**Hand-over after the customer visit: wheeled snake robot**

The customer inspects damaged buildings and shut-down plant, and builds its own field equipment. Its crews need a wheeled snake robot that drives into rubble ahead of people and sends pictures back. They will build two a year, and repair them in their own workshop with hand tools.

**Getting in and about**
- Pass an opening 200 mm wide and 250 mm high.
- Turn back on itself in a passage 600 mm wide.
- Cross a 300 mm gap in a floor.
- Climb over loose shoring timbers, 90 mm square, lying two deep. It will roll off a single timber and must survive that.
- Reach 0.2 m/s on a level floor.

**Carrying**
- At most 1.9 m long when straight, for the van's locker, and at most 12 kg, for one person.
- Cameras facing forward and backward, and 0.1 kg of extra equipment at the head.

**Power and tether**
- 1.3 hours on its own batteries, at an average draw of 75 W.
- Recharge overnight without dismantling, from their 15 V, 2 A adapter with a 5.5 x 2.1 mm barrel plug.
- Take their tether: a 14 mm sheath with a 2 mm steel rope and two 4 mm cores, 12 V and 15 A, ending in an XT60 plug. We may finish the rope's end as we like.
- A stuck robot is hauled back by this tether, with up to 300 N.

**Safety and surroundings**
- A stop control on the robot must cut every drive, even if one contact or switching element has failed. The cameras stay on. It gets hit in a hurry, so allow 200 N.
- Dry, dusty interiors, 0 to 40 °C. They don't drive it through water.

## Design

## What a gap and a timber ask of the body

The gap sets the joint torque and the span between wheel pairs, the timbers ask for clearance under the belly, and the narrow passage sets the bend between wheel pairs.

I allow 9.2 kg over 1.72 m, which is 52 N/m. A pitch joint that holds the front out level, with 0.1 kg at the camera, needs:

- one span (221 mm to the front tyres): 52 × 0.221²/2 + 0.2 = 1.5 N m
- two spans (402 mm): 4.6 N m
- three spans (583 mm): 9.4 N m

Two spans must be held while the head crosses the gap, for a second or so.

## Span, wheel and joint

Yaw and pitch joints alternate every 90.5 mm, nine yaw and eight pitch. A wheel pair sits on each pitch axis, so pitching never moves neighbouring pairs towards each other. Pairs stand 181 mm apart, or 186 mm at the head, and the tail and the head bring them to ten.

| Choice | Alternative | Why it loses |
|---|---|---|
| 181 mm between pairs | 360 mm | One span held out then takes about 4.5 N m, against the joint servo's 2.1 N m continuous. At 181 mm it takes 1.5 N m. |
| 100 mm wheels | 110 mm | Neighbouring tyres overlap by about 6 mm at 60° of yaw; at 100 mm they clear by about 2 mm. |
| 100 mm wheels | 80 mm | Belly clearance falls from 16 to 6 mm. |
| Wheels on the pitch axes | On the yaw axes | The 48 mm wide body meets the tyres at about 20°, and the turning circle exceeds 1 m. |
| One driven wheel an axle, a battery in the other | Both driven | Nine wheels already push more than the robot weighs, and the packs lose their room. |

At ±60° the axles follow a radius of 90.5/tan 30° = 157 mm. The outermost wheel edges sweep a circle of about 480 mm.

## Torque at the joints and wheels

| Drive | Needed | Available |
|---|---|---|
| Pitch, one span held | 1.5 N m | 2.1 N m continuous |
| Pitch, two spans for seconds | 4.6 N m | 10.6 N m stall |
| Driven wheels | 90 N to match the weight | 9 × 0.8 N m / 0.05 m = 144 N |

The wheel servo's 4.1 N m stall would not hold two spans, so the joints get the larger servo.

At each joint a fork grips the horn on one side and a coaxial idler on the other, which keeps tipping loads off the output shaft. Seven M2.5 screws on a 22 mm circle carry the torque: 10.6/(7 × 0.011) = 138 N each.

Yaw forks also carry pitch moments. At stall their cheeks, 52.4 mm apart, pull with 202 N. At the web's screw row this gives 202 × 14.2/54.9 = 52 MPa in 3 mm sheet, before local peaks at the holes; the sheet yields at 160 MPa or more.

## Wheels that hold the machinery

A milled carrier on each side of the pitch fork holds two thin 25 x 32 x 4 mm bearings. Their middle lies 7 mm from the tread's middle, so the servo shaft doesn't carry the wheel. One carrier holds the wheel servo; the other takes a closed battery drawer. The driven side alternates: five left, four right.

The head has free 70 mm wheels on an axle set 15 mm lower. They reach the same floor and leave room above for the head's deck. Their tyres stand 4 mm ahead of the nose.

Extra equipment is screwed to the deck's left wing, which is 15 mm thick and holds two M3 inserts, 16 mm apart. In 7 mm, like the right wing, one of their 6.7 mm deep holes would meet a screw of the side plate.

## Pieces and how they are made

At two robots a year, no piece repays a mould or press tool.

| Pieces | Material | Process and what it asks |
|---|---|---|
| Link and head frames, wheel carriers, tail block | Aluminium 6061-T6 | Milled; rounded pocket corners, and jigs for the threads in frames and tail block |
| Yaw forks; pitch forks and neck frames | Aluminium 5052-H32, 3 and 2.5 mm | Laser-cut and bent; one sheet each, inner radii 4 and 2.5 mm |
| Wheel washers, bearing keepers | Aluminium 5052-H32 | Laser-cut, flat |
| Hubs, head axle, spacers | Aluminium 6061-T6 | Turned |
| Wheels, covers, head shell, battery drawers, cable saddles, straps, cord grip | PETG | Filament printed; a flat face for the bed, pulls along the layers where possible |
| Tyres | Polyurethane (TPU) | Turned from tube, notched on the mill |
| Belly and tail guards | Acetal | Routed from sheet |
| Tow bracket | Aluminium 6061-T6 angle | Sawn and drilled |
| Boards | FR4 | Etched and soldered |

The main bought parts are the 17 joint servos, nine wheel servos, bearings, packs, cameras, computer, sensors, connectors and screws.

## Power and cables across moving joints

Nine 11.1 V, 1 Ah packs hold 100 Wh. Each feeds the 12 V trunk through its own fuse, switch and diode, so no pack charges another. Nine chargers at 0.2 A draw 1.8 A of the adapter's 2 A.

An 8 mm harness loops over each pitch joint on the centre line, between the tyres. It has 325 mm free, to stay slack at full downward bend. Saddles and straps keep a snag off the board sockets. The last loop spans only a yaw joint and needs 165 mm.

On every board but the head's, two transistors in series feed the servos. Each has its own contact in the stop button.

The tether's rope is pinned to a bracket on the tail fork, and its power cores stay slack. At 300 N the bracket sees 300 × 8.5/(33.6 × 3²/6) = 51 MPa, of the angle's 240 MPa yield.

## Building and repairing the chain

The spine is screwed together from the head backward. Carriers follow, then boards, covers and harness loops, and last packs and wheels. A large wheel comes off with four screws; on the free side this bares the two that hold the battery drawer. Leads plug into the servos from outside.

## Check against the brief

- **Opening:** width 164 mm, met. The cable loops stand about 225 mm high by estimate; to be tested.
- **Length and mass:** 1.72 m, met. The 9.2 kg is an allowance; to be weighed.
- **600 mm passage:** width met at 480 mm. Tyres drag sideways in tight turns and may ask about 5 N m of the yaw joints, against 2.1 N m continuous, so such turns must be short; whether the servos last through a whole one has to be worked out.
- **300 mm gap:** met. Supports two spans apart stand at least 362 mm apart, and the torque is there.
- **Timbers two deep:** two spans raised at 45° lift the head by 256 mm, over the 180 mm pile, and it can bend down onto the top. A timber can reach the belly between two wheel pairs, where the guard must slide over it. Grip and sliding are to be tested.
- **Roll off one timber:** estimated good for about 110 mm onto one wheel; to be tested. Higher falls aren't covered.
- **Speed:** 46 rpm gives 0.24 m/s unloaded; to be timed under load.
- **Running time:** missed. 100/75 = 1.33 h would take every watt-hour, and the packs must not be drained flat; with 90% usable it is 1.2 h. The packs must hold at least 1.2 Ah: 9 × 11.1 × 1.2 × 0.9/75 = 1.44 h. The drawers have no room to spare, so this takes denser cells; whether such packs can be had, and last 1.3 h at 0 °C, has to be checked.
- **Cameras and payload:** both cameras are there, met. Their pictures leave by Wi-Fi, as the tether has no data core; the range out of rubble is to be tested. The torque sums include the 0.1 kg at the camera. The two inserts in the deck, without which it would have no fixing points, hold it further back: met.
- **Recharging:** about 6 h at 0.2 A for 1.2 Ah, without dismantling; charger settings to be tested.
- **Tether:** the XT60 inlet bears 30 A and the harness 16.5 A, against 15 A: plug and supply met. The 300 N haul is to be tested, in line and with drives off: a sideways pull would ask 300 × 0.1325 = 40 N m of the last yaw joint. A stuck robot may lie askew, so every joint must give way to a haul, even with the power gone: missed. How hard the unpowered gears resist, and whether the joints need slipping couplings, has to be worked out, and the test must include such a pull.
- **Stop:** two independent channels by design; each is to be tested with the other failed, and so is the 200 N blow. The cameras stay on, since only the servos' supply is cut.
- **Dust and temperature:** to be tested. The links are open and keep out no water.
- **Repair and volume:** hand tools exchange servos, wheels, packs, boards and covers. Wheel bearings and clinch nuts also need a press, so this is met only in part. Each robot's kit must therefore hold a spare driven and a spare free carrier with their hubs, a head wheel, a pitch fork and a tow bracket, all with these pressed in; the model doesn't list these spares yet. No piece needs a mould.

Three weak spots remain. The joints have no brakes, so a raised body drops when the stop is pressed. It could strike a hand or foot, so the crew must lower it before anyone comes near, and a yellow label beside the stop button tells them to keep clear of whatever is still raised. But whoever hits the stop already stands beside the robot, so this hazard stays open: how fast the unpowered joints let a body fall, and whether they need dampers, must be settled before release. Three spans held out leave almost no torque, and four would need about 16 N m, so the controller must refuse such poses. It must also keep the servos' total current under the harness's 15 A fuses; its software isn't in the model yet.

The model that follows still lacks the 1.2 Ah packs, joints that are known to give way to a sideways haul, a settled answer to the drop at a stop, the controller's software and the kit's spares, and the robot can't be released without them.

design.py (build123d, millimetres) builds the pieces and their assembly, and ends with product, the parts list, where each made piece names the folder of its shop programs. Its other words: bodies: what moves as one, the first standing still; joins: how the copies of a body hold; joints: a tree, each at 0 in the pose drawn; flexible: thin and springy; cables: drawn only; order: each copy with the way it comes from, and how far; show: about six seconds of the product at work; beside: lies by the product; prop: only held or worked on; yearly: how many are made in a year; spec: the ratings, loads, sizes and flows of such a product; drives: what moves each axis; tools: tool points with their payload. Part 1 of 3:

FILE: design.py
import math
from collections import defaultdict

from build123d import *


# ---------------------------------------------------------------- the chain
# On each link x points forward, y left and z up, from the middle of its axle.
LINK = 90.5
LINKS = 18
YAW_RANGE, PITCH_RANGE = 60, 90
JOINT_STALL, WHEEL_STALL = 10.6, 4.1  # N m at 12 V
ANGLES = [-2, 26, 0, -45.3, 3, 10, 4, -46, -17, 32, 1, 4.5, 6, 12, 10, 0, -2]  # joints 1 to 17, yaw first; left and up count positive
TAIL_AT, TAIL_HEADING = (958, 971), -143.7
LEAD_IN = 0.4
CLEAR, WIDE_CLEAR = {2: 2.2, 2.5: 2.7, 3: 3.4, 4: 4.5}, {2: 2.4, 2.5: 3.1}  # clearance holes; the wide ones are for prints and across bends
SINK_D = 6.72  # countersink for ISO 10642 M3
PITCH = {2: 0.4, 2.5: 0.45, 3: 0.5, 4: 0.7}
PILOT = {2.2: 1.9, 2.9: 2.5}  # for screws that form their thread in plastic

# Joint servo, Dynamixel XM540-W270: output axis z, tail toward +x
SERVO_W, SERVO_D, SERVO_NOSE, SERVO_TAIL = 33.5, 44, 13.75, 44.75
HORN_D, HORN_T, HORN_PCD, HORN_SPAN, BOSS_D, BOSS_H = 26, 4.6, 22, 49.2, 8, 2
END_HOLES, SIDE_HOLE = (24, 16), (12, 8)
END_THREAD, SIDE_THREAD, HORN_THREAD = 4.5, 3.5, 3  # screws stop 0.5 short of these depths
PORT_AT, PORT, PORT_PROUD, PORT_PLAY = (31.5, -14), (12, 3.8, 4), 2.5, 1  # JST EH socket in each side, and how far its plug stands out
LEAD_D, PACK_WIRE_D, WIRE_D, THIN_D, BEND = 3.6, 2.3, 1.6, 1.2, 3.25  # servo lead 4 x AWG 21, pack wire 0.75 mm2, small leads; bend radius in diameters

# Wheel servo, Dynamixel XM430-W350: output axis z, back on z = 0, tail toward -x
DRIVE_W, DRIVE_D, DRIVE_NOSE, DRIVE_TAIL = 28.5, 34, 11.25, 35.25
DRIVE_HORN_D, DRIVE_HORN_T, DRIVE_HORN_OUT, WHEEL_PCD = 20.5, 4.6, 2, 16
DRIVE_HOLES = [(-32, 11), (-32, -11)]
DRIVE_PORT_Z, DRIVE_THREAD, DRIVE_HORN_THREAD = 3, 3.5, 2.5

# Forks, bent from one sheet
SHEET, BEND_R, YAW_SHEET, YAW_BEND_R, SLOT_W = 2.5, 2.5, 3, 4, 8.3
FORK_PLAY, FORK_LEAD, FORK_LEAD_ANGLE = 0.1, 1.8, 30  # play a side, and the chamfer inside each cheek's nose
FORK_SPAN, NECK_SPAN = HORN_SPAN + 2 * FORK_PLAY, SERVO_W + 2 * FORK_PLAY
CHEEK_Y, YAW_CHEEK_Z = FORK_SPAN / 2 + SHEET, FORK_SPAN / 2 + YAW_SHEET
NECK_FRONT, NECK_BACK, NECK_W = SERVO_TAIL + SHEET, 2, 34
YAW_REACH, YAW_FORK_W, YAW_WAIST, YAW_NOSE_R = LINK - NECK_FRONT, 42, (-16, 16), 15
WIRE_CLIP_AT, WIRE_CLIP_Z, WIRE_CLIP_L = (61, -13), 3.5, 5  # holds the pitch servo's lead on the yaw fork
LEAD_BOW = (16, 1, 1)  # from the clip to where that lead's slack bows out
PITCH_REACH, WEB_H = 33, 44
CHEEK = [(-20, WEB_H / 2), (-10, 29.5), (2, 29.5), (16, 17)]  # upper edge of a pitch fork's cheek
FORK_HOLES = (32, 34)
CLINCH_D = 4.2
WEB_WINDOW, NECK_WINDOW, WINDOW_R = (22, 30), (12, 22), 4  # in the webs, from cheek to cheek and across
CHEEK_WINDOW, CHEEK_WINDOW_X = (28, 7), -17.5  # in a pitch fork's cheeks

# Link frame
FRAME_FRONT, FRAME_BACK = -PITCH_REACH, SERVO_TAIL - LINK
FRONT_LIP, BACK_LIP, FRAME_FLOOR, SEAT_PLAY = 1.5, 1, 4.5, 0.2
FRAME_W, DECK_Z, BELLY_Z, BRIDGE_Z, WAIST_Z, NOTCH_W = 48, 27.5, -30, 19.5, 21.5, 34
FRAME_POCKETS, FRAME_WINDOW, POCKET_R = [(33, 26), (25, 35)], (16, 34), 3.5
FLANK_Y, FLANK_H = 18.5, 30  # the flanks are cut back between the fork's screws
POSTS = [(-39, 20.5), (-39, -20.5)]
HEAD_HOLES, HEAD_HOLE_D, INSERT = (40, 12), 3.2, (4, 5.7)  # beside the pocket, so that the head's inserts bear on the frame's face
TAP_DEPTH, DRILL_DEPTH = 7.5, 10
SENSOR_X, SENSOR_HOLES, SENSOR = -39.5, 15, (12, 20, 1)

# Wheel carrier: z runs outward from the fork's cheek
LEG_GAP, LEG_T, LEG_X, LEG_H = 28.7, 4.5, (-18, 10), 36
LEG_OUT = LEG_GAP / 2 + LEG_T
LEG_WINDOW, LEG_WINDOW_Z, PLATE_NOTCH, PLATE_NOTCH_X = (21, 26, 7.5), 20, 15, -28.5  # save weight where legs and plate are hardly bent
EAR_X, EAR_Y, EAR_R, EAR_T = -4, 23.5, 5, 4
PEG_X, PEG_Y, PEG_D, PEG_H, PEG_PLAY = 6, 16.6, 3, 2, 0.2
PLATE_T, PLATE_TAIL, PLATE_NOSE, HOUSING_D = 3, -36, LEG_OUT + 0.5, 36
BEARING_BORE, BEARING_D, BEARING_W, BEARING_Z = 25, 32, 4, 37.2  # two ball bearings 6705, with the retaining ring between them
INNER_RING_D, OUTER_RING_D, SHOULDER_D, PRESS = 27.4, 29.6, 30, 0.01
GROOVE_D, GROOVE_W, GROOVE_Z, RING_T = 33, 0.8, BEARING_Z + BEARING_W, 0.75
HUB_FLANGE_D, HUB_FLANGE_T, HUB_SEAT, SPIGOT_D, SPIGOT_H = 27.4, 0.8, 2 * BEARING_W + GROOVE_W, 11, 2.5
HUB_FACE, HUB_BORE, RECESS_D = BEARING_Z + HUB_SEAT, BOSS_D + 0.5, DRIVE_HORN_D + 0.1
DRIVE_HUB_WEB, FREE_HUB_WEB = HUB_FACE - LEG_H - DRIVE_HORN_OUT, 5
HUB_PCD, WASHER_D, WASHER_T, WASHER_HOLE = 17.5, 26, 1.5, 2.9

# Battery drawer, on the carrier's axes
BATTERY, BATTERY_X, BATTERY_Z, BATTERY_PLAY = (61, 24, 29), 3.5, LEG_H - DRIVE_D / 2, 0.5
HOLDER_NOSE, HOLDER_W, HOLDER_FLOOR, HOLDER_LEAD_IN, KEY_Y, KEY_H = 37, LEG_GAP - 0.5, 1.6, 1.2, 3.9, 1.4
LID_T, LID_LEDGE, LID_LAND, LID_PLAY, LID_SLIDE, LID_TONGUE_Z, LID_SCREW_X = 1.6, 0.6, 0.6, 0.2, 1.8, 25.5, -31
LID_Y, PAD = HOLDER_W / 2 - LID_T, (50, 1.5, 20)  # the foam pad is squeezed to 1
MR30, MR30_Z, MR30_SHROUD, MR30_DEPTH, MR30_PLUG = (11.8, 5.4), 10, 0.7, 6, 13  # connector MR30: plus, minus and thermistor

# Wheel and tyre: z runs outward from the wheel's inner edge
WHEEL_D, WHEEL_Y, WHEEL_W = 100, CHEEK_Y + 16, 36
RIM_BORE, RIM_D, LIP, TYRE_Z = 83, 88, 1.5, (1, 28.6)
FACE_Z, WHEEL_BOSS_D, WHEEL_BEVEL = 30.6, 27, 5.4
RIM_COVE, RIM_FLARE = 2, (1, 14)  # inside the bevel; radial and axial taper of the rim's free edge
WHEEL_SKIN, WHEEL_RIB, WHEEL_CORE_D = 2, 4, 48  # outside its solid core the face is a skin with ribs behind it
RIB_EDGE, RIB_FOOT_Z = [(19, FACE_Z), (23.5, 28), (37, 26.5), (39, 24)], 19  # the ribs clear carrier and battery
KEYWAY = (21, 4.1, 2.4)  # length, width and depth
SPOKES, SPOKE_W, WINDOW_D = 6, 16, (46, 68)
CROWN_Z, LUGS, LUG_GAP, LUG_DEPTH, GROOVES, GROOVE = (15, 23), 18, 3.5, 1.8, (17, 21), (1.3, 0.8)
BEAD, LUG_START, LUG_OVER = 0.5, 5, 0.5  # the tyre's height over the rim's lip; angle of the first notch, and how far each reaches into the crown
CHAMBER, CHAMBERS = (2.7, 6), (8.5, 16, 23.5)  # depth, width and places of the air chambers in a tyre's bore

# Link cover and belly guard
COVER_W, COVER_FRONT, COVER_HIP, COVER_TIP_R, COVER_TOP = 74, -21, -40, 16, 39
WALL, BEVEL = 2, 3
COVER_RIM, TONGUE_RIM, TONGUE_X, SKIRT_Z, BOSS_Z = 28.5, 35.5, -81.5, (-6, 0), 32
TONGUE_ROOT, TONGUE_GUSSET = -74.5, 6  # where the solid tongue ends, and the gussets between it and the skirts
RIB_SEAT_Y, RIB_RELIEF, PLUG_NOTCH, LEAD_BEVEL = 22, 2.6, (-63, 16), (7, 14)
FAIRLEAD, FAIRLEAD_AT, FAIRLEAD_FLOOR = (4, 16, 10), (1 - LINK, 5, 31.5), 1.2  # length, clear width above and at the floor; middle of its floor
GUARD_T, GUARD_W, GUARD_FRONT, GUARD_TIP_W, GUARD_BEVEL, GUARD_WINDOW = 4, 58, -29, 30, 2, (10, 10)
GUARD_BACK, RAMP_X, RAMP_ANGLE, GUARD_LIP_X, GUARD_LIP = -LINK - 33, -LINK - 12, 15, -LINK - 15, 2
GUARD_POCKET_X, GUARD_POCKET, GUARD_RIM = (-100, -48), 2.4, 4.5  # ends, depth and rim of the pocket in its upper face
HARNESS_D, HARNESS_BEND = 8, 25
SADDLE_RISE, SADDLE_L, SADDLE_X, SADDLE_HOLES, SADDLE_FOOT, TIE, TIE_DROP = 45, 8, -99, 12, (7, 6), (3.6, 1.1), 6
SADDLE_SCREWS = [(SADDLE_X, s * SADDLE_HOLES / 2) for s in (1, -1)]
STRAP_BACK, STRAP_EDGE, STRAP_FOOT, STRAP_ROOF, STRAP_PLAY = 8.5, 3.5, 4, 3, 0.3

# Boards
BOARD_T, BOARD_FRONT, BOARD_HIP, BOARD_BACK, BOARD_W, BOARD_BACK_W = 1.6, -24, -40, -73, 68, 43
BOARD_TOP = DECK_Z + BOARD_T
SOCKET, SOCKET_WELL = (21.7, 7.4, 9.9), (18.6, 5.4, 7)  # Molex Micro-Fit 3.0, 12 ways
PLUG, PLUG_PLAY, BOOT_D, BOOT_TIP, BOOT_Z, BOOT_TOP = (24, 13, 12), 0.1, (9.8, 8.8), 17, 6.6, 16
BOOT = COVER_TOP + BOOT_Z
ELBOW_Z, ELBOW_R, ELBOW_LEAN = 14, 5.5, 45  # the boot of an angled plug
LATCH_W, LATCH_Z, BARB, CONTACT_GRIP = 4, 3, 0.6, 0.04
FRONT_SOCKET, REAR_SOCKET = (-39, 3, 90), (-60, 0, 180)  # x, y and the way that a right-angle plug's cable leaves
SERVO_SOCKET, PITCH_SOCKET_Y, PIGTAIL, SENSOR_SOCKET, LED_AT = (-59, 20.3), 12.5, (-40.5, -28.5), (-68, -11.5), (-50.5, 22)
PIGTAIL_PINS, INLET_PINS = (4.8, 1.25), (7.2, 4.5)  # pitch and diameter of their holes
THERMISTOR_OUT, THERMISTOR_HOLE = 3.2, 0.6  # the pigtail's third wire lies outside the other two
COMPUTER_LEAD_X, CAMERA_LEAD_X = -2, 9  # on the head board

# Head
HEAD_AXLE_X, HEAD_DROP, HEAD_WHEEL_D, HEAD_WHEEL_Y, HEAD_WHEEL_W, HEAD_RIM_D = 5, 15, 70, 34, 23, 58
HEAD_W, HEAD_H, HEAD_NOSE, HEAD_WALL, HEAD_CHIN = 62, 43.8, 36, 3, 8  # the tyres stand 4 ahead of nose and side plates
HEAD_TOP = HEAD_H / 2
DECK_X, DECK_W, DECK_END, BROW_W = (-20, 24), 86, 7, 50
WING_X, WING_Y, WING_TOP = (-20, 6), 59, 29
DECK_SCREWS = [(x, y) for x in (-27, 18.5) for y in (26, -26)]
LID_SCREWS = [(x, y) for x in (-15, 19) for y in (39, -39)]
SIDE_X, SIDE_Z, SIDE_T, SIDE_R = (-44, HEAD_NOSE), (-28, 31), 6, 10
SIDE_SCREWS = [(-9, 25.5), (1, 25.5)]
AXLE_D, JOURNAL_D, JOURNAL_Y, AXLE_PLAY, AXLE_THREAD = 10, 8, 42, 0.3, (10, 13)
HEAD_BEARING_D, HEAD_BEARING_W, SEAT_GRIP = 22, 7, 0.04  # ball bearing 608
KEEPER_D, KEEPER_BORE, KEEPER_PCD, KEEPER_HOLE, HEAD_BOSS_D = 36, 19.5, 28.5, 2.6, 35
SPACER_D, SPACER_BORE, SPACER_L, SPACER_EDGE = 12, 8.2, WING_Y - JOURNAL_Y - HEAD_BEARING_W, 0.3
HEAD_TYRE_Z, HEAD_CROWN_Z, HEAD_LUGS, HEAD_SEAT_Z = (1, HEAD_WHEEL_W - LIP), (6.5, 15), 12, JOURNAL_Y - HEAD_WHEEL_Y
HEAD_CHAMBERS = (7.5, 15)
COMPUTER, COMPUTER_AT, COMPUTER_HOLES = 40, (-5, 0, 15 - HEAD_TOP), 35
HEAD_BOARD, HEAD_BOARD_AT, HEAD_BOARD_HOLES = (38, 48), (2, -11), [(15, 20), (-15, 20), (-15, -20)]
HEAD_SOCKET = (10, -9, 90)
IMU, IMU_AT, IMU_HOLES = (26, 14, 1.6), (-3, 28.5), 20
CAMERA, CAMERA_BODY, CAMERA_HOLES, LENS_D, LENS_H = (30, 3), (22, 14), [(11, 11), (-11, -11)], 17, 6
HEAD_CAMERA_Z, CAMERA_WALL, WELL = 6.5, 7, 11  # cameras and main switch lie in wells
HEAD_PANEL = HEAD_NOSE - WELL
VENT, VENTS, VENT_PITCH, VENT_AT = (3, 16), 6, 6, (-3, 6)
ANTENNA_AT, ANTENNA_D, ANTENNA_L = (WING_X[0], -51, 35.5), (9.5, 7), 70
ANTENNA_STUD, ANTENNA_NUT, COAX_X = (6, 8), (8, 2.5), -6
ANTENNA_CUP, CUP_FLOOR = (16, 12), 5  # width and depth of the cup round the antenna's foot
FIXINGS = [(-15, 51), (1, 51)]  # inserts for extra equipment, in the left wing

# Tail
TAIL_BACK, TAIL_HIP, TAIL_FRONT, TAIL_FRONT_W, TAIL_RIM, TAIL_R = -48, 14, 47, 56, 28, 3  # the tyres stand 2 behind the cover
TAIL_LIFT = 3  # board and cover lie this much higher than on a trunk link
TAIL_TOP, TAIL_PANEL = COVER_TOP + TAIL_LIFT, TAIL_BACK + WELL
TOWER_FRONT, TOWER_TOP, TOWER_ROOF, PANEL_Z, SIDE_WELL_Y, SIDE_WELL_W = 4, 64, 4, 46, 26, 17
TAIL_CAMERA = Plane((TAIL_PANEL, 0, PANEL_Z), x_dir=(0, 1, 0), z_dir=(-1, 0, 0))
BLOCK_BACK, BLOCK_POCKET, TAIL_SENSOR_X, SENSOR_THREAD = -28, (60, 37, 10), -24, (4.5, 6.5)  # pocket: length, width, middle
BLOCK_STEP, BLOCK_HOLE, BLOCK_HOLES = (-13, -8), 14, [(0, 0), (17.5, -6), (31, 5)]  # x and z of the step down to the sensor's ledge; lightening holes in the walls
PROPS, PROP_D = [(20, 21.3), (20, -21.3)], 7.2
TAIL_GUARD, TAIL_GUARD_SCREWS = [(-11, 23), (17, 23), (22, 28), (46, 28)], [(28, y) for _, y in PROPS]
STOP_X, STOP_D, STOP_H, STOP_BODY, STOP_NUT = -12, 16, 15, 22, (19, 3)
LABEL, LABEL_AT = (44, 20, 0.5), (-22, 24)  # warning beside the stop button
INLET_AT, INLET, INLET_SHROUD, INLET_DEPTH, TETHER_PLUG_H = (35, 12), (15.8, 8.2, 16), 0.9, 8, 10  # connector XT60
ROCKER, JACK_D, JACK_BODY, JACK_NUT, PANEL_PLAY = (19, 12.7), 8, 13, (10, 2), 0.4
TAIL_BOARD_BACK, TAIL_BOARD_HOLES = -9, [(15, 30), (15, -30), (39, 21), (39, -21)]
TAIL_SOCKET, TAIL_LED_AT, TAIL_PIGTAIL, TAIL_SENSOR_SOCKET = (16.5, -4.5, 0), (30, -24), (-3.5, -29.5), (33, -1)
TETHER_D, CORE_D, CORE_RISE, ROPE_D = 14, 4, 145, 2  # the tether's sheath, its two cores and how high they stand, and the steel rope that drags it
GRIP_AT, GRIP, GRIP_HOLES, GRIP_SQUEEZE = (-25, -21), (9, 26, 6.4), 18, 0.6  # cord grip on the tower
GRIP_SCREWS = [(GRIP_AT[0], GRIP_AT[1] + s * GRIP_HOLES / 2) for s in (1, -1)]
TOW_LEG, TOW_T, TOW_W, TOW_HOLE = 15, 3, 42, 4.2  # aluminium angle 15 x 15 x 3
TOW_REACH, TOW_TOP, TOW_SCREWS = 9, TOW_LEG - WEB_H / 2, [(s * FORK_HOLES[0] / 2, -FORK_HOLES[1] / 2) for s in (1, -1)]
TERMINAL, TERMINAL_JAW, TERMINAL_SHANK, TERMINAL_TURN = (9, 10, 22), (3.4, 18), (5.5, 45), -130  # swaged fork on the rope
EDGE_SOCKETS = {"servo": 16.5, "switch": 5.5, "stop": -3.5, "camera": -12, "charge": -19.1}  # y under the tail board's rear edge

# The course, loose pine timbers: length, corner x and y, layer, heading and rise
TIMBER, SHORT, LONG = 90, 180, 360
PILE = [(SHORT, -5, -82, 0, 18, 0), (SHORT, 441, 28, 0, 35, 0), (SHORT, -416, 156, 0, 91, 0), (SHORT, -372, -32, 0, 3, 0), (SHORT, -305, 112, 0, -4, 0),
        (SHORT, -262, -108, 0, -62, 0), (LONG, 265, -15, 0, 58, 0), (SHORT, -300, 215, 0, 20, 0), (LONG, -204, 616, 0, 10, 0), (LONG, -114, 135, 0, 2, 0),
        (LONG, -60, 330, 0, -10, 0), (SHORT, -5, 425, 0, 90, 0), (SHORT, 255, 450, 0, 20, 0), (LONG, -350, 415, 0, 0, 19.44),
        (LONG, 0, 0, 1, 0, 0), (LONG, -449, 218, 1, 0, 0), (SHORT, -127, 589, 1, -1, 0), (SHORT, 112, 140, 1, 15, 0), (SHORT, 5, 129, 1, 90, 0),
        (SHORT, -25, 312, 1, 10, 0), (LONG, 522, 292, 1, 137, 0), (LONG, 508, 172, 1, 136, 0)]

UP = (Align.CENTER, Align.CENTER, Align.MIN)
DOWN = (Align.CENTER, Align.CENTER, Align.MAX)


def ring_of(pcd, count=4, start=45):
    return [(pcd / 2 * math.cos(a), pcd / 2 * math.sin(a)) for a in (math.radians(start + 360 * k / count) for k in range(count))]


def corners(across, high):
    return [(u * across / 2, v * high / 2) for u in (1, -1) for v in (1, -1)]


def both_sides(upper):
    """A closed outline, anticlockwise, from the points of its upper half in order of rising x."""
    return [(x, -y) for x, y in upper] + upper[::-1]


def wedge(front, hip, width, tip_r, corner_r):
    """Plan of a trunk link: parallel from front to hip, then tapering to a round tip about the yaw axis."""
    with BuildSketch() as plan:
        with Locations((-LINK, 0)):
            Circle(tip_r)
        lean = math.atan2(width / 2, hip + LINK) + math.acos(tip_r / math.hypot(width / 2, hip + LINK))
        touch = (tip_r * math.cos(lean) - LINK, tip_r * math.sin(lean))
        Polygon(*both_sides([touch, (hip, width / 2), (front, width / 2)]), align=None)
        fillet(plan.vertices().group_by(Axis.X)[-1], corner_r)
    return plan.sketch


def drill_hole(at, into, d, depth):
    """A blind tapped hole: the thread at its major diameter, then the tap drill with its point."""
    core = (d - PITCH[d]) / 2
    with BuildPart(mode=Mode.PRIVATE) as hole:
        with BuildSketch(Plane.XZ):
            Polygon((0, 0), (d / 2, 0), (d / 2, depth[0]), (core, depth[0]), (core, depth[1]), (0, depth[1] + 0.6 * core), align=None)
        revolve()
    return Plane(at, z_dir=into).location * hole.part


# ---------------------------------------------------------------- made pieces
def fork_channel(reach, nose, width, span=FORK_SPAN, sheet=SHEET, bend_r=BEND_R):
    """A bent U, span wide inside: cheeks above and below with a lead-in at x = nose, web at x = -reach."""
    flare = 2 * FORK_LEAD * math.tan(math.radians(FORK_LEAD_ANGLE))
    with BuildPart(mode=Mode.PRIVATE) as channel:
        with BuildSketch(Plane.XZ) as section:
            with Locations((-reach, 0)):
                Rectangle(reach + nose + 1, span + 2 * sheet, align=(Align.MIN, Align.CENTER))
            fillet(section.vertices().group_by(Axis.X)[0], bend_r + sheet)
            with Locations((sheet - reach, 0)):
                RectangleRounded(2 * (reach + nose), span, bend_r, align=(Align.MIN, Align.CENTER), mode=Mode.SUBTRACT)
            Polygon(*both_sides([(nose - FORK_LEAD, span / 2), (nose + FORK_LEAD, span / 2 + flare)]), align=None, mode=Mode.SUBTRACT)
        extrude(amount=width / 2, both=True)
    return channel.part


def horn_holes():
    """The horn's eight holes, less the one under the fork's slot."""
    return ring_of(HORN_PCD, 8)[:-1]


def cheek_cuts(nose):
    """The slot that stops on the horn's boss, with its flared mouth, and the horn's screw holes."""
    with BuildSketch() as cuts:
        Circle(SLOT_W / 2)
        Polygon(*both_sides([(0, SLOT_W / 2), (nose - 2, SLOT_W / 2), (nose + 1, SLOT_W / 2 + 1.5)]), align=None)
        with Locations(*horn_holes()):
            Circle(CLEAR[2.5] / 2)
    return cuts.sketch


def yaw_cheek():
    with BuildSketch() as cheek:
        Circle(YAW_NOSE_R)
        root = YAW_BEND_R + YAW_SHEET - YAW_REACH
        Polygon(*both_sides([(-YAW_REACH, YAW_FORK_W / 2), (root + 2, YAW_FORK_W / 2), YAW_WAIST, (0, YAW_NOSE_R)]), align=None)
        add(cheek_cuts(YAW_NOSE_R), mode=Mode.SUBTRACT)
    return cheek.sketch


def pitch_cheek():
    with BuildSketch() as cheek:
        Polygon(*both_sides([(-PITCH_REACH, WEB_H / 2), *CHEEK]), align=None)
        fillet(cheek.vertices().filter_by(lambda v: v.X > -PITCH_REACH + 1), 6)
        add(cheek_cuts(CHEEK[-1][0]), mode=Mode.SUBTRACT)
        with Locations((EAR_X, EAR_Y), (EAR_X, -EAR_Y)):
            Circle(CLINCH_D / 2, mode=Mode.SUBTRACT)
        with Locations((PEG_X, PEG_Y), (PEG_X, -PEG_Y)):
            Circle(PEG_D / 2, mode=Mode.SUBTRACT)
        with Locations((CHEEK_WINDOW_X, 0)):
            SlotOverall(*CHEEK_WINDOW, rotation=90, mode=Mode.SUBTRACT)
    return cheek.sketch


def make_yaw_fork():
    with BuildPart() as fork:
        add(fork_channel(YAW_REACH, YAW_NOSE_R, YAW_FORK_W + 2, sheet=YAW_SHEET, bend_r=YAW_BEND_R))
        extrude(yaw_cheek(), amount=YAW_CHEEK_Z + 1, both=True, mode=Mode.INTERSECT)
        with BuildSketch(Plane.YZ.offset(-YAW_REACH)):
            RectangleRounded(*NECK_WINDOW[::-1], WINDOW_R)
            with Locations(*corners(*END_HOLES[::-1])):
                Circle(CLEAR[2.5] / 2)
        extrude(amount=YAW_SHEET, mode=Mode.SUBTRACT)
    return fork.part


def make_pitch_fork():
    with BuildPart() as fork:
        add(fork_channel(PITCH_REACH, CHEEK[-1][0], 2 * CHEEK[1][1] + 2))
        extrude(pitch_cheek(), amount=CHEEK_Y + 1, both=True, mode=Mode.INTERSECT)
        with BuildSketch(Plane.YZ.offset(-PITCH_REACH)):
            RectangleRounded(*WEB_WINDOW[::-1], WINDOW_R)
            with Locations(*corners(*FORK_HOLES[::-1])):
                Circle(CLEAR[3] / 2)
        extrude(amount=SHEET, mode=Mode.SUBTRACT)
    return fork.part


def neck_cheek():
    """Top and bottom of a neck frame, which faces backward; the notch leaves the servo's socket free."""
    with BuildSketch() as cheek:
        Polygon(*both_sides([(-NECK_FRONT, NECK_W / 2), (-NECK_BACK, NECK_W / 2)]), align=None)
        fillet(cheek.vertices().group_by(Axis.X)[-1], 6)
        with Locations((-PORT_AT[0], NECK_W / 2)):
            RectangleRounded(PORT[0] + 2 * PORT_PLAY, NECK_W + 2 * PORT_AT[1] + PORT[1] + 2 * PORT_PLAY, 1, mode=Mode.SUBTRACT)
        with Locations((-SIDE_HOLE[0], SIDE_HOLE[1]), (-SIDE_HOLE[0], -SIDE_HOLE[1])):
            Circle(WIDE_CLEAR[2.5] / 2, mode=Mode.SUBTRACT)
    return cheek.sketch


def make_neck_frame():
    with BuildPart() as frame:
        add(fork_channel(NECK_FRONT, -NECK_BACK, NECK_W + 2, NECK_SPAN))
        extrude(neck_cheek(), amount=CHEEK_Y, both=True, mode=Mode.INTERSECT)
        with BuildSketch(Plane.YZ.offset(-NECK_FRONT)):
            RectangleRounded(*NECK_WINDOW[::-1], WINDOW_R)
            with Locations(*corners(*END_HOLES[::-1])):
                Circle(CLEAR[2.5] / 2)
        extrude(amount=2 * SHEET, mode=Mode.SUBTRACT)
    return frame.part


def frame_outline(for_head):
    with BuildSketch() as outline:
        with Locations((0, (DECK_Z + BELLY_Z) / 2)):
            RectangleRounded(FRAME_W, DECK_Z - BELLY_Z, 1)
        with Locations((0, BRIDGE_Z + 10), (0, -WAIST_Z - 10)):
            RectangleRounded(NOTCH_W, 20, POCKET_R, mode=Mode.SUBTRACT)
        if not for_head:
            with Locations((FLANK_Y + 10, 0), (-FLANK_Y - 10, 0)):
                RectangleRounded(20, FLANK_H, POCKET_R, mode=Mode.SUBTRACT)
    return outline.sketch


def frame_pocket():
    with BuildSketch() as pocket:
        for size in FRAME_POCKETS:
            Rectangle(*size)
        fillet(pocket.vertices().filter_by(lambda v: abs(v.X) > 15 or abs(v.Y) > 15), POCKET_R)
    return pocket.sketch


def link_frame(for_head):
    """Joins a yaw servo to the pitch fork ahead of it; the first one keeps its flanks, and the head is screwed to them."""
    with BuildPart(mode=Mode.PRIVATE) as frame:
        extrude(Plane.YZ.offset(FRAME_BACK - BACK_LIP) * frame_outline(for_head), amount=FRAME_FRONT - FRAME_BACK + FRONT_LIP + BACK_LIP)
        # seats for the fork's web in front and for the servo behind
        with Locations((FRAME_FRONT + FRONT_LIP, 0, 0)):
            Box(2 * FRONT_LIP, 60, WEB_H + 2 * SEAT_PLAY, mode=Mode.SUBTRACT)
        with Locations((FRAME_BACK - BACK_LIP, 0, 0)):
            Box(2 * BACK_LIP, SERVO_W + 2 * SEAT_PLAY, 70, mode=Mode.SUBTRACT)
        extrude(Plane.YZ.offset(FRAME_BACK + FRAME_FLOOR) * frame_pocket(), amount=20, mode=Mode.SUBTRACT)
        with BuildSketch(Plane.YZ.offset(FRAME_BACK - BACK_LIP)):
            RectangleRounded(*FRAME_WINDOW, POCKET_R)
            with Locations(*corners(*END_HOLES)):
                Circle(CLEAR[2.5] / 2)
            if for_head:
                with Locations(*corners(*HEAD_HOLES)):
                    Circle(HEAD_HOLE_D / 2)
        extrude(amount=20, mode=Mode.SUBTRACT)
        if not for_head:
            for y, z in corners(*FORK_HOLES):
                add(drill_hole((FRAME_FRONT, y, z), (-1, 0, 0), 3, (TAP_DEPTH, DRILL_DEPTH)), mode=Mode.SUBTRACT)
        for x, y in POSTS:
            add(drill_hole((x, y, DECK_Z), (0, 0, -1), 3, (TAP_DEPTH, DRILL_DEPTH)), mode=Mode.SUBTRACT)
            add(drill_hole((x, y, BELLY_Z), (0, 0, 1), 3, (TAP_DEPTH, DRILL_DEPTH)), mode=Mode.SUBTRACT)
        with Locations(*[(SENSOR_X, s * SENSOR_HOLES / 2, -WAIST_Z) for s in (1, -1)]):
            Cylinder(1, WAIST_Z - FRAME_POCKETS[1][1] / 2, align=UP, mode=Mode.SUBTRACT)
    return frame.part


def make_link_frame():
    with BuildPart() as part:
        add(link_frame(for_head=False))
    return part.part


def make_head_frame():
    with BuildPart() as part:
        add(link_frame(for_head=True))
    return part.part


def carrier_plate():
    """The carrier's end plate: round the bearing, with a tail that the servo is screwed to."""
    with BuildSketch() as plate:
        Polygon(*both_sides([(PLATE_TAIL, LEG_GAP / 2), (LEG_X[0], LEG_OUT), (LEG_X[1], LEG_OUT), (PLATE_NOSE, LEG_OUT / 2)]), align=None)
        fillet(plate.vertices().group_by(Axis.X)[0], 3)
    return plate.sketch


def carrier_feet():
    """Both feet, and what lies between them."""
    with BuildSketch() as feet:
        Polygon(*both_sides([(LEG_X[0], LEG_OUT), (EAR_X - 4, EAR_Y + EAR_R), (EAR_X + 4, EAR_Y + EAR_R), (LEG_X[1], LEG_OUT)]), align=None)
        fillet(feet.vertices().filter_by(lambda v: abs(v.Y) > EAR_Y), EAR_R)
    return feet.sketch


def make_wheel_carrier():
    with BuildPart() as carrier:
        extrude(carrier_feet(), amount=EAR_T)
        with Locations((LEG_X[0], 0, 0)):
            Box(LEG_X[1] - LEG_X[0], 2 * LEG_OUT, LEG_H, align=(Align.MIN, Align.CENTER, Align.MIN))
        Box(LINK, LEG_GAP, LEG_H, align=UP, mode=Mode.SUBTRACT)
        extrude(Plane.XY.offset(LEG_H) * carrier_plate(), amount=PLATE_T)
        with Locations((0, 0, LEG_H)):
            Cylinder(HOUSING_D / 2, HUB_FACE - LEG_H, align=UP)
        with Locations((PEG_X, PEG_Y), (PEG_X, -PEG_Y)):
            Cylinder((PEG_D - PEG_PLAY) / 2, PEG_H, align=DOWN)
        chamfer(carrier.edges().group_by(Axis.Z)[0], LEAD_IN)
        with BuildSketch(Plane.XZ):
            seat, groove = (BEARING_D - PRESS) / 2, GROOVE_Z + GROOVE_W
            Polygon((0, LEG_H), (SHOULDER_D / 2, LEG_H), (SHOULDER_D / 2, BEARING_Z), (seat, BEARING_Z), (seat, GROOVE_Z), (GROOVE_D / 2, GROOVE_Z), (GROOVE_D / 2, groove),
                    (seat, groove), (seat, HUB_FACE - LEAD_IN), (seat + LEAD_IN, HUB_FACE), (0, HUB_FACE), align=None)
        revolve(mode=Mode.SUBTRACT)
        with Locations((EAR_X, EAR_Y), (EAR_X, -EAR_Y)):
            Cylinder(CLEAR[3] / 2, EAR_T, align=UP, mode=Mode.SUBTRACT)
        with Locations(*[(x, y, LEG_H) for x, y in DRIVE_HOLES]):
            Cylinder(CLEAR[2.5] / 2, PLATE_T, align=UP, mode=Mode.SUBTRACT)
        with BuildSketch(Plane.XZ):
            with Locations((EAR_X, LEG_WINDOW_Z)):
                RectangleRounded(*LEG_WINDOW)
        extrude(amount=LEG_OUT, both=True, mode=Mode.SUBTRACT)
        with BuildSketch(Plane.XY.offset(LEG_H)):
            SlotCenterPoint((PLATE_TAIL, 0), (PLATE_NOTCH_X, 0), PLATE_NOTCH)
        extrude(amount=PLATE_T, mode=Mode.SUBTRACT)
    return carrier.part


def hub_profile():
    """Half section of a hub's outside, from the spigot to the flange; z = 0 is the face that the wheel bears on."""
    seat, spigot = (BEARING_BORE + PRESS) / 2, (SPIGOT_D - 0.2) / 2
    return [(spigot - LEAD_IN, SPIGOT_H), (spigot, SPIGOT_H - LEAD_IN), (spigot, 0), (seat - LEAD_IN, 0), (seat, -LEAD_IN), (seat, -HUB_SEAT),
            (HUB_FLANGE_D / 2, -HUB_SEAT), (HUB_FLANGE_D / 2, -HUB_SEAT - HUB_FLANGE_T)]


def hub_inside(web):
    """The rest of the half section: a recess from the back, which leaves so thick a web, and the bore."""
    back, recess, bore = -HUB_SEAT - HUB_FLANGE_T, RECESS_D / 2, HUB_BORE / 2
    return [(recess + LEAD_IN, back), (recess, back + LEAD_IN), (recess, -web), (bore, -web), (bore, SPIGOT_H)]


def make_drive_hub():
    with BuildPart() as hub:
        with BuildSketch(Plane.XZ):
            Polygon(*hub_profile(), *hub_inside(DRIVE_HUB_WEB), align=None)
        revolve()
        with Locations(*ring_of(WHEEL_PCD, start=0)):  # for the screws into the horn, whose heads drive the wheel
            Cylinder(CLEAR[2] / 2, 20, mode=Mode.SUBTRACT)
        with Locations(*ring_of(HUB_PCD)):
            Cylinder(1.25, 20, mode=Mode.SUBTRACT)
    return hub.part


def make_free_hub():
    with BuildPart() as hub:
        with BuildSketch(Plane.XZ):
            Polygon(*hub_profile(), *hub_inside(FREE_HUB_WEB), align=None)
        revolve()
        with Locations(*ring_of(HUB_PCD)):
            Cylinder(1.25, 20, mode=Mode.SUBTRACT)
    return hub.part


def rim_seat(rim_d, z0, z1):
    """The channel that a tyre sits in, from the inner lip to the outer one."""
    return [(rim_d / 2 + LIP, z0), (rim_d / 2, z0 + LIP), (rim_d / 2, z1), (rim_d / 2 + LIP, z1)]


def spoke_windows(inner_d, outer_d, count, spoke_w, corner_r):
    with BuildSketch() as windows:
        Circle(outer_d / 2)
        Circle(inner_d / 2, mode=Mode.SUBTRACT)
        with PolarLocations(0, count):
            Rectangle(outer_d, spoke_w, align=(Align.MIN, Align.CENTER), mode=Mode.SUBTRACT)
        fillet(windows.vertices(), corner_r)
    return windows.sketch


def wheel_ribs():
    """A rib behind each edge of a spoke, which deepens into a gusset under the tread."""
    bore, skin = RIM_BORE / 2, WHEEL_W - WHEEL_SKIN
    with BuildPart(mode=Mode.PRIVATE) as ribs:
        with BuildSketch(Plane.XZ):
            Polygon(*RIB_EDGE, (bore, RIB_FOOT_Z), (bore + 1, RIB_FOOT_Z), (bore + 1, FACE_Z), (bore - 2, skin + 1), (RIB_EDGE[0][0], skin + 1), align=None)
        revolve()
        with BuildSketch():
            with PolarLocations(0, SPOKES), GridLocations(0, SPOKE_W - WHEEL_RIB, 1, 2):
                Rectangle(RIM_D / 2, WHEEL_RIB, align=(Align.MIN, Align.CENTER))
        extrude(amount=WHEEL_W, mode=Mode.INTERSECT)
    return ribs.part


def make_wheel():
    lip, bore, boss, skin = RIM_D / 2 + LIP, RIM_BORE / 2, CHEEK_Y + HUB_FACE - WHEEL_Y, WHEEL_W - WHEEL_SKIN
    core = WHEEL_CORE_D / 2
    with BuildPart() as wheel:
        with BuildSketch(Plane.XZ):
            Polygon((bore + RIM_FLARE[0], 0), (lip, 0), *rim_seat(RIM_D, *TYRE_Z), (lip, WHEEL_W - WHEEL_BEVEL), (lip - WHEEL_BEVEL, WHEEL_W), (SPIGOT_D / 2, WHEEL_W), (SPIGOT_D / 2, boss + LEAD_IN), (SPIGOT_D / 2 + LEAD_IN, boss),
                    (WHEEL_BOSS_D / 2, boss), (WHEEL_BOSS_D / 2 + 2 * (FACE_Z - boss), FACE_Z), (core, FACE_Z), (core + skin - FACE_Z, skin), (bore - RIM_COVE, skin), (bore, skin - RIM_COVE),
                    (bore, RIM_FLARE[1]), align=None)
        revolve()
        add(wheel_ribs())
        extrude(spoke_windows(*WINDOW_D, SPOKES, SPOKE_W, 3), amount=WHEEL_W, mode=Mode.SUBTRACT)
        with Locations(*[(x, y, WHEEL_W) for x, y in ring_of(HUB_PCD)]):
            Cylinder(WIDE_CLEAR[2.5] / 2, WHEEL_W, align=DOWN, mode=Mode.SUBTRACT)
        with Locations((0, 0, boss)), PolarLocations(0, 2, angular_range=180):  # keyways for the heads of the drive hub's screws
            Box(*KEYWAY, align=UP, mode=Mode.SUBTRACT)
    return wheel.part


def make_wheel_washer():
    """Spreads the pull of the four screws over the wheel's boss."""
    with BuildPart() as washer:
        with BuildSketch():
            Circle(WASHER_D / 2)
            Circle(HUB_BORE / 2, mode=Mode.SUBTRACT)
            with Locations(*ring_of(HUB_PCD)):
                Circle(WASHER_HOLE / 2, mode=Mode.SUBTRACT)
        extrude(amount=WASHER_T)
    return washer.part


def tyre(d, rim_d, z0, z1, crown, lugs, grooves, chambers):
    """A cushion tyre with a rounded crown, staggered notches in both shoulders, grooves all round and air chambers over the rim."""
    r, bead = d / 2, rim_d / 2 + LIP + BEAD
    with BuildPart(mode=Mode.PRIVATE) as body:
        with BuildSketch(Plane.XZ):
            with BuildLine():
                Polyline((bead, z0), *rim_seat(rim_d, z0, z1)[:3], (bead, z1))
                TangentArc((r, crown[1]), (bead, z1), tangent=(0, 1))
                Line((r, crown[1]), (r, crown[0]))
                TangentArc((r, crown[0]), (bead, z0), tangent=(0, -1))
            make_face()
            with Locations(*[(r, z) for z in grooves]):
                Rectangle(2 * GROOVE[1], GROOVE[0], mode=Mode.SUBTRACT)
            with Locations(*[(rim_d / 2, z) for z in chambers]):
                Rectangle(2 * CHAMBER[0], CHAMBER[1], mode=Mode.SUBTRACT)
        revolve()
        for start, z, way in ((0, crown[0], DOWN), (180 / lugs, crown[1], UP)):
            with Locations((0, 0, z + (LUG_OVER if way is DOWN else -LUG_OVER))), PolarLocations(r, lugs, start + LUG_START):
                Box(2 * LUG_DEPTH, LUG_GAP, z1, align=way, mode=Mode.SUBTRACT)
    return body.part


def make_tyre():
    with BuildPart() as part:
        add(tyre(WHEEL_D, RIM_D, *TYRE_Z, CROWN_Z, LUGS, GROOVES, CHAMBERS))
    return part.part


def lid_plate(play=0, slide=0):
    """The battery's lid: bevelled in front to slide under the holder's lip, with a tongue behind for its screw."""
    half = BATTERY[0] / 2 + BATTERY_PLAY
    rear, front = PLATE_TAIL + HOLDER_LEAD_IN - slide, BATTERY_X + BATTERY[0] / 2 + play
    with BuildPart(mode=Mode.PRIVATE) as lid:
        with BuildSketch(Plane.XY.offset(BATTERY_Z)):
            Polygon((rear, LID_Y), (front + LID_T - LID_LAND, LID_Y), (front + LID_T - LID_LAND, LID_Y + LID_LAND), (front, LID_Y + LID_T), (rear, LID_Y + LID_T), align=None)
        extrude(amount=BATTERY[2] / 2 + BATTERY_PLAY + LID_LEDGE + play, both=True)
        with Locations((BATTERY_X - half - slide, LID_Y, LID_TONGUE_Z + play)):
            Box(20, 10, 20, align=(Align.MAX, Align.CENTER, Align.MIN), mode=Mode.SUBTRACT)
    return lid.part


def make_battery_holder():
    """A closed drawer that slides into the carrier from the front, one way round only, until its stop meets the end plate."""
    back = LEG_H - DRIVE_D
    with BuildPart() as holder:
        with Locations((PLATE_TAIL, 0, back)):
            Box(HOLDER_NOSE - PLATE_TAIL, HOLDER_W, DRIVE_D, align=(Align.MIN, Align.CENTER, Align.MIN))
        chamfer(holder.edges().group_by(Axis.X)[0] + holder.edges().filter_by(Axis.Y).group_by(Axis.X)[-1], HOLDER_LEAD_IN)
        with Locations((PLATE_NOSE, 0, LEG_H)):  # stop, and grip to draw it out by
            Box(4, HOLDER_W, PLATE_T, align=(Align.MIN, Align.CENTER, Align.MIN))
        with BuildSketch(Plane.YZ.offset(PLATE_TAIL + HOLDER_LEAD_IN)):  # key, which runs between the heads of the horn's screws
            Polygon((KEY_Y - KEY_H, back), (KEY_Y, back - KEY_H), (KEY_Y + KEY_H, back), align=None)
        extrude(amount=15)
        with Locations((BATTERY_X, HOLDER_FLOOR - HOLDER_W / 2, BATTERY_Z)):
            Box(BATTERY[0] + 2 * BATTERY_PLAY, HOLDER_W - HOLDER_FLOOR - LID_T, BATTERY[2] + 2 * BATTERY_PLAY, align=(Align.CENTER, Align.MIN, Align.CENTER), mode=Mode.SUBTRACT)
        add(lid_plate(LID_PLAY, LID_SLIDE), mode=Mode.SUBTRACT)
        with Locations((PLATE_TAIL, -MR30[0] / 2 - LID_PLAY, MR30_Z)):  # slot for the pack's socket
            Box(20, HOLDER_W, MR30[1] + 2 * LID_PLAY, align=(Align.CENTER, Align.MIN, Align.CENTER), mode=Mode.SUBTRACT)
        with Locations(*[(x, y, LEG_H) for x, y in DRIVE_HOLES]):
            Cylinder(PILOT[2.2] / 2, 8, align=DOWN, mode=Mode.SUBTRACT)
        with Locations((LID_SCREW_X, LID_Y, BATTERY_Z)):
            Cylinder(PILOT[2.2] / 2, 18, rotation=(90, 0, 0), mode=Mode.SUBTRACT)
    return holder.part


def make_battery_lid():
    with BuildPart() as lid:
        add(lid_plate())
        with Locations(Location((LID_SCREW_X, LID_Y + LID_T, BATTERY_Z), (-90, 0, 0))):
            CounterSinkHole(WIDE_CLEAR[2] / 2, HEADS["ISO7050"][2.2][0] / 2, counter_sink_angle=90)
    return lid.part


def cap(plan, bottom, top, bevel):
    """A solid with a flat, bevelled top: the outside of a cover, or the room in it."""
    with BuildPart(mode=Mode.PRIVATE) as solid:
        extrude(Plane.XY.offset(bottom) * plan, amount=top - bottom)
        chamfer(solid.edges().group_by(Axis.Z)[-1], bevel)
    return solid.part


def room(plan, bottom, top):
    with BuildSketch(mode=Mode.PRIVATE) as inside:
        add(plan)
        offset(amount=-WALL)
    return cap(inside.sketch, bottom, top, BEVEL - 1.2)


def socket_windows(*sockets):
    """Wider than the plugs, so that each seats on its socket and latches."""
    with BuildSketch(Plane.XY.offset(COVER_TOP - WALL)) as windows:
        for x, y, turn in sockets:
            with Locations((x, y)):
                RectangleRounded(PLUG[0] + 1, PLUG[1] + 1, 0.5, rotation=turn)
    return windows.sketch

def make_link_cover():
    plan, screw_x = wedge(COVER_FRONT, COVER_HIP, COVER_W, COVER_TIP_R, 7), SIDE_HOLE[0] - LINK
    with BuildPart() as cover:
        add(cap(plan, SKIRT_Z[0], COVER_TOP, BEVEL))
        add(room(plan, SKIRT_Z[0], COVER_TOP - WALL), mode=Mode.SUBTRACT)
        with Locations(*[(x, y, BOARD_TOP) for x, y in POSTS]):
            Cylinder(3.6, COVER_TOP - BOARD_TOP, align=UP)
            Cylinder(CLEAR[3] / 2, COVER_TOP, align=UP, mode=Mode.SUBTRACT)
        with Locations((*LED_AT, COVER_TOP)):  # over the status light
            Cylinder(1.5, WALL, align=DOWN, mode=Mode.SUBTRACT)
        # ribs beside the servo, with play and a lead-in; above it they step back from the pitch servo's plug
        with BuildSketch(Plane.YZ.offset(TONGUE_X)):
            inner, outer, foot, top = SERVO_W / 2 + SEAT_PLAY, RIB_SEAT_Y + 1, SKIRT_Z[1], COVER_TOP - BEVEL
            Polygon((inner + 1.2, foot), (outer, foot), (outer, top), (inner + RIB_RELIEF, top), (inner + RIB_RELIEF, SERVO_D / 2 + RIB_RELIEF), (inner, SERVO_D / 2 - 1), (inner, foot + 3), align=None)
            mirror(about=Plane.YZ)
        extrude(amount=2 * (screw_x - TONGUE_X) + 1)
        with BuildSketch(Plane.XY.offset(TONGUE_RIM)):  # the tongue bears the saddle, and is solid but for the way through the fairlead
            add(plan)
            offset(amount=-1.5)
            split(bisect_by=Plane.YZ.offset(TONGUE_ROOT), keep=Keep.BOTTOM)
            with Locations((SADDLE_X + 4, FAIRLEAD_AT[1])):
                Rectangle(LINK, FAIRLEAD[1], align=(Align.MIN, Align.CENTER), mode=Mode.SUBTRACT)
        extrude(amount=COVER_TOP - WALL - TONGUE_RIM)
        # the skirts clear the wheel carriers and the leads in front, and the yaw fork behind
        with BuildSketch(Plane.XZ):
            Polygon((-2 * LINK, TONGUE_RIM), (-2 * LINK, -30), (0, -30), (0, COVER_RIM), (COVER_HIP + 1, COVER_RIM), (COVER_HIP + 1, PLUG_NOTCH[1]), PLUG_NOTCH,
                    (PLUG_NOTCH[0], SKIRT_Z[0] + 1), (TONGUE_X, SKIRT_Z[1] + 1), (TONGUE_X, TONGUE_RIM - TONGUE_GUSSET), (TONGUE_X - TONGUE_GUSSET, TONGUE_RIM), align=None)
        extrude(amount=COVER_W, both=True, mode=Mode.SUBTRACT)
        with Locations((screw_x, 0, SIDE_HOLE[1])):
            Cylinder(WIDE_CLEAR[2.5] / 2, COVER_W, rotation=(90, 0, 0), mode=Mode.SUBTRACT)
            with Locations((0, RIB_SEAT_Y + 10, 0), (0, -RIB_SEAT_Y - 10, 0)):
                Cylinder(2.6, 20, rotation=(90, 0, 0), mode=Mode.SUBTRACT)
        with Locations(*[Location((x, y, TONGUE_RIM), (180, 0, 0)) for x, y in SADDLE_SCREWS]):
            CounterSinkHole(1.6, HEADS["ISO7050"][2.9][0] / 2, counter_sink_angle=90)
        # a fairlead under the tongue keeps the pitch servo's lead above the turning screws of the yaw horn; its plug passes through
        with BuildSketch(Plane(FAIRLEAD_AT, (0, 1, 0), (1, 0, 0))):
            clear, wide, narrow = COVER_TOP - WALL - FAIRLEAD_AT[2], FAIRLEAD[1] / 2, FAIRLEAD[2] / 2
            with Locations((0, clear)):
                Rectangle(2 * (wide + WALL), clear + FAIRLEAD_FLOOR, align=(Align.CENTER, Align.MAX))
            Polygon((-narrow, 0), (narrow, 0), (wide, wide - narrow), (wide, clear), (-wide, clear), (-wide, wide - narrow), align=None, mode=Mode.SUBTRACT)
        extrude(amount=FAIRLEAD[0] / 2, both=True)
        # a deeper bevel, backed from inside, leaves room for the pitch servo's lead when the neck stands upright
        (width, depth), low = LEAD_BEVEL, BOARD_TOP + 0.6 - COVER_TOP
        corner = Plane((COVER_FRONT, PORT_AT[1], COVER_TOP), (1, 0, 0), (0, -1, 0))
        with BuildSketch(corner):
            Polygon((-depth - WALL, 0), (-depth - WALL - low, low), (0, low), (0, -BEVEL), (-BEVEL, 0), align=None)
        extrude(amount=width / 2 + 1, both=True)
        with BuildSketch(corner):
            Polygon((-depth, 0), (0, -depth), (0, 0), align=None)
        extrude(amount=width / 2, both=True, mode=Mode.SUBTRACT)
        extrude(socket_windows(FRONT_SOCKET, REAR_SOCKET), amount=WALL, mode=Mode.SUBTRACT)
    return cover.part


def harness_rise(angle):
    """On the harness's axis, x along it, where it has bent so far upward out of the rear plug."""
    return Pos(*REAR_SOCKET[:2], BOOT + HARNESS_BEND) * Rot(0, 0, REAR_SOCKET[2]) * Pos(BOOT_TIP, 0, 0) * Rot(0, -angle, 0) * Pos(0, 0, -HARNESS_BEND)


SADDLE = harness_rise(SADDLE_RISE) * Pos(SADDLE_L / 2, 0, 0)


def make_cable_saddle():
    """Aims the harness upward on the centre line, between the tyres, and takes its pull off the rear plug."""
    toe, heel = SADDLE_X + SADDLE_FOOT[0] / 2, SADDLE_X - SADDLE_FOOT[0] / 2
    seat = [tuple((SADDLE * Pos(s * SADDLE_L / 2, 0, -drop)).position)[::2] for s, drop in ((-1, 2.8), (1, 2.8), (1, TIE_DROP + 3.5))]
    with BuildPart() as saddle:
        with BuildSketch(Plane.XZ):
            Polygon((heel, COVER_TOP), (toe, COVER_TOP), (toe, COVER_TOP + SADDLE_FOOT[1]), *seat, align=None)
        extrude(amount=HARNESS_D / 2, both=True)
        with BuildSketch(Plane.XY.offset(COVER_TOP)):
            with Locations((SADDLE_X, 0)):
                SlotCenterToCenter(SADDLE_HOLES, SADDLE_FOOT[0], rotation=90)
            with Locations(*SADDLE_SCREWS):
                Circle(PILOT[2.9] / 2, mode=Mode.SUBTRACT)
        extrude(amount=SADDLE_FOOT[1])
        with Locations(SADDLE):
            Cylinder(HARNESS_D / 2, 4 * SADDLE_L, rotation=(0, 90, 0), mode=Mode.SUBTRACT)
            with Locations((0, 0, -TIE_DROP)):  # tunnel for the tie
                Box(TIE[0] + 0.6, HARNESS_D, TIE[1] + 0.6, align=DOWN, mode=Mode.SUBTRACT)
    return saddle.part


def strap_hood(socket):
    """The section of a strap where it passes over the plug."""
    _, y, turn = socket
    inside = PLUG[0 if turn else 1] + 2 * STRAP_PLAY
    with BuildSketch(mode=Mode.PRIVATE) as hood:
        with Locations((y, 0)):
            Rectangle(inside + 2 * WALL, PLUG[2] + STRAP_ROOF, align=(Align.CENTER, Align.MIN))
            chamfer(hood.vertices().group_by(Axis.Y)[-1], 1.5)
            Rectangle(inside, PLUG[2] + PLUG_PLAY, align=(Align.CENTER, Align.MIN), mode=Mode.SUBTRACT)
    return hood.sketch


def strap_slot():
    """Room for a plug's boot, and the slot that its cable slips in through."""
    with BuildSketch(mode=Mode.PRIVATE) as slot:
        Circle(BOOT_D[0] / 2 + STRAP_PLAY)
        Rectangle(STRAP_BACK, HARNESS_D + STRAP_PLAY, align=(Align.MIN, Align.CENTER))
    return slot.sketch


def plug_strap(socket, screw_holes):
    """Bridges a straight or angled plug under the cover's two screws, so that the harness pulls on the link's metal and not on the socket; feet on z = 0."""
    back, (screw_x, screw_y), hood, slot = socket[0] - STRAP_BACK, screw_holes[0], strap_hood(socket), strap_slot()
    with BuildPart(mode=Mode.PRIVATE) as strap:
        with BuildSketch(Plane.YZ.offset(back)):
            Rectangle(2 * (screw_y + STRAP_EDGE), STRAP_FOOT, align=(Align.CENTER, Align.MIN))
            with Locations((socket[1], 0)):
                Rectangle(hood.bounding_box().size.X - 2 * WALL, STRAP_FOOT, align=(Align.CENTER, Align.MIN), mode=Mode.SUBTRACT)
            add(hood)
        extrude(amount=screw_x + STRAP_EDGE - back)
        with BuildSketch():
            with Locations(*screw_holes):
                Circle(CLEAR[3] / 2)
            with Locations(socket[:2]):
                add(slot)
        extrude(amount=PLUG[2] + STRAP_ROOF, mode=Mode.SUBTRACT)
    return strap.part


def make_plug_strap():
    with BuildPart() as part:
        add(plug_strap(FRONT_SOCKET, POSTS))
    return part.part


def make_long_plug_strap():
    """On the last trunk link the rear plug is straight, and the strap's hood runs on over it."""
    with BuildPart() as part:
        add(plug_strap(FRONT_SOCKET, POSTS))
        extrude(Plane.YZ.offset(REAR_SOCKET[0] - STRAP_BACK) * strap_hood(FRONT_SOCKET), amount=FRONT_SOCKET[0] - REAR_SOCKET[0])
        extrude(Pos(*REAR_SOCKET[:2]) * Rot(0, 0, REAR_SOCKET[2]) * strap_slot(), amount=PLUG[2] + STRAP_ROOF, mode=Mode.SUBTRACT)
    return part.part


def make_tail_strap():
    with BuildPart() as part:
        add(plug_strap(TAIL_SOCKET, PROPS))
    return part.part


def make_cord_grip():
    """Squeezes the tether's two cores onto the tower's roof."""
    with BuildPart() as grip:
        with BuildSketch():
            RectangleRounded(*GRIP[:2], 3)
            with GridLocations(0, GRIP_HOLES, 1, 2):
                Circle(1.6, mode=Mode.SUBTRACT)
        extrude(amount=GRIP[2])
        with BuildSketch(Plane.YZ):
            RectangleRounded(2 * CORE_D + GRIP_SQUEEZE, 2 * (CORE_D - GRIP_SQUEEZE), 1.5)
        extrude(amount=GRIP[0], both=True, mode=Mode.SUBTRACT)
    return grip.part


def make_tow_bracket():
    """Leads the tether's drag into the web of the tail's fork; x runs backward and z down from the angle's corner."""
    with BuildPart() as bracket:
        with BuildSketch(Plane.XZ):
            Rectangle(TOW_LEG, TOW_T, align=Align.MIN)
            Rectangle(TOW_T, TOW_LEG, align=Align.MIN)
        extrude(amount=TOW_W / 2, both=True)
        with Locations((TOW_REACH, 0)):
            Cylinder(TOW_HOLE / 2, TOW_T, align=UP, mode=Mode.SUBTRACT)
        with BuildSketch(Plane.YZ):
            with Locations(*[(y, TOW_TOP - z) for y, z in TOW_SCREWS]):
                Circle(CLINCH_D / 2)
        extrude(amount=TOW_T, mode=Mode.SUBTRACT)
    return bracket.part


def tail_guard_plan():
    with BuildSketch() as plan:
        Polygon(*both_sides(TAIL_GUARD), align=None)
        fillet(plan.vertices(), 3)
    return plan.sketch


def belly_guard_plan():
    with BuildSketch() as plan:
        Polygon(*both_sides([(GUARD_BACK, GUARD_TIP_W / 2), (-LINK, GUARD_TIP_W / 2), (FRAME_BACK, GUARD_W / 2), (GUARD_FRONT, GUARD_W / 2)]), align=None)
        fillet(plan.vertices(), 5)
    return plan.sketch


def guard_pocket():
    back, front = GUARD_POCKET_X
    with BuildSketch() as pocket:
        Polygon(*both_sides([(back, GUARD_TIP_W / 2 - GUARD_RIM), (-LINK, GUARD_TIP_W / 2 - GUARD_RIM), (front, GUARD_W / 2 - GUARD_RIM - 1)]), align=None)
        fillet(pocket.vertices(), 5.5)
    return pocket.sketch


def guard(plan, screw_holes):
    """A skid plate with its upper face on z = 0."""
    with BuildPart(mode=Mode.PRIVATE) as plate:
        extrude(plan, amount=-GUARD_T)
        chamfer(plate.edges().group_by(Axis.Z)[0], GUARD_BEVEL)
        with Locations(*[Location((x, y, -GUARD_T), (180, 0, 0)) for x, y in screw_holes]):
            CounterSinkHole(CLEAR[3] / 2, SINK_D / 2, counter_sink_angle=90)
    return plate.part


def make_belly_guard():
    """Its tongue ramps up to the yaw fork, so that it slides backward over an edge too."""
    plan, rise = belly_guard_plan(), (RAMP_X - GUARD_BACK) * math.tan(math.radians(RAMP_ANGLE))
    with BuildPart() as part:
        add(guard(plan, POSTS))
        with BuildSketch():
            add(plan)
            split(bisect_by=Plane.YZ.offset(GUARD_LIP_X), keep=Keep.BOTTOM)
        extrude(amount=GUARD_LIP)
        extrude(guard_pocket(), amount=-GUARD_POCKET, mode=Mode.SUBTRACT)
        with BuildSketch(Plane.XZ):
            Polygon((GUARD_BACK, -GUARD_T), (RAMP_X, -GUARD_T), (GUARD_BACK, rise - GUARD_T), align=None)
        extrude(amount=GUARD_W, both=True, mode=Mode.SUBTRACT)
        with BuildSketch():
            with Locations((SENSOR_X, 0)):
                RectangleRounded(*GUARD_WINDOW, 2.5)
        extrude(amount=-GUARD_T, mode=Mode.SUBTRACT)
    return part.part


def make_tail_guard():
    with BuildPart() as part:
        add(guard(tail_guard_plan(), TAIL_GUARD_SCREWS))
    return part.part


NODE_OUTLINE = both_sides([(BOARD_BACK, BOARD_BACK_W / 2), (BOARD_HIP, BOARD_W / 2), (BOARD_FRONT - 3, BOARD_W / 2), (BOARD_FRONT, BOARD_W / 2 - 3)])
TAIL_OUTLINE = both_sides([(TAIL_BOARD_BACK, BOARD_W / 2), (TAIL_HIP, BOARD_W / 2), (TAIL_FRONT - 3, TAIL_FRONT_W / 2 - 3)])
HEAD_OUTLINE = both_sides([(-HEAD_BOARD[0] / 2, HEAD_BOARD[1] / 2), (HEAD_BOARD[0] / 2, HEAD_BOARD[1] / 2)])


def bare_board(outline, *hole_sets):
    with BuildPart(mode=Mode.PRIVATE) as board:
        with BuildSketch():
            Polygon(*outline, align=None)
            for holes, hole_d in hole_sets:
                with Locations(*holes):
                    Circle(hole_d / 2, mode=Mode.SUBTRACT)
        extrude(amount=BOARD_T)
    return board.part


def pin_holes(at, pitch, d):
    return [(at[0] + s * pitch / 2, at[1]) for s in (1, -1)], d


def pigtail_holes(x, y):
    return pin_holes((x, y), *PIGTAIL_PINS), ([(x, y + math.copysign(THERMISTOR_OUT, y))], THERMISTOR_HOLE)


def make_node_board():
    return bare_board(NODE_OUTLINE, (POSTS, 3.2), *pigtail_holes(*PIGTAIL), *pigtail_holes(PIGTAIL[0], -PIGTAIL[1]))


def make_tail_board():
    return bare_board(TAIL_OUTLINE, (TAIL_BOARD_HOLES, 2.7), (PROPS, PROP_D + 2 * PANEL_PLAY), *pigtail_holes(*TAIL_PIGTAIL), pin_holes(INLET_AT, *INLET_PINS))


def make_head_board():
    return bare_board(HEAD_OUTLINE, (HEAD_BOARD_HOLES, 2.7))


def lying_hole(r):
    """A hole that is printed on its side, with a roof of 45 degrees."""
    with BuildSketch() as hole:
        Circle(r)
        Polygon((0, 0), (0.7 * r, 0.7 * r), (0.35 * r, 1.05 * r), (-0.35 * r, 1.05 * r), (-0.7 * r, 0.7 * r), align=None)
    return hole.sketch
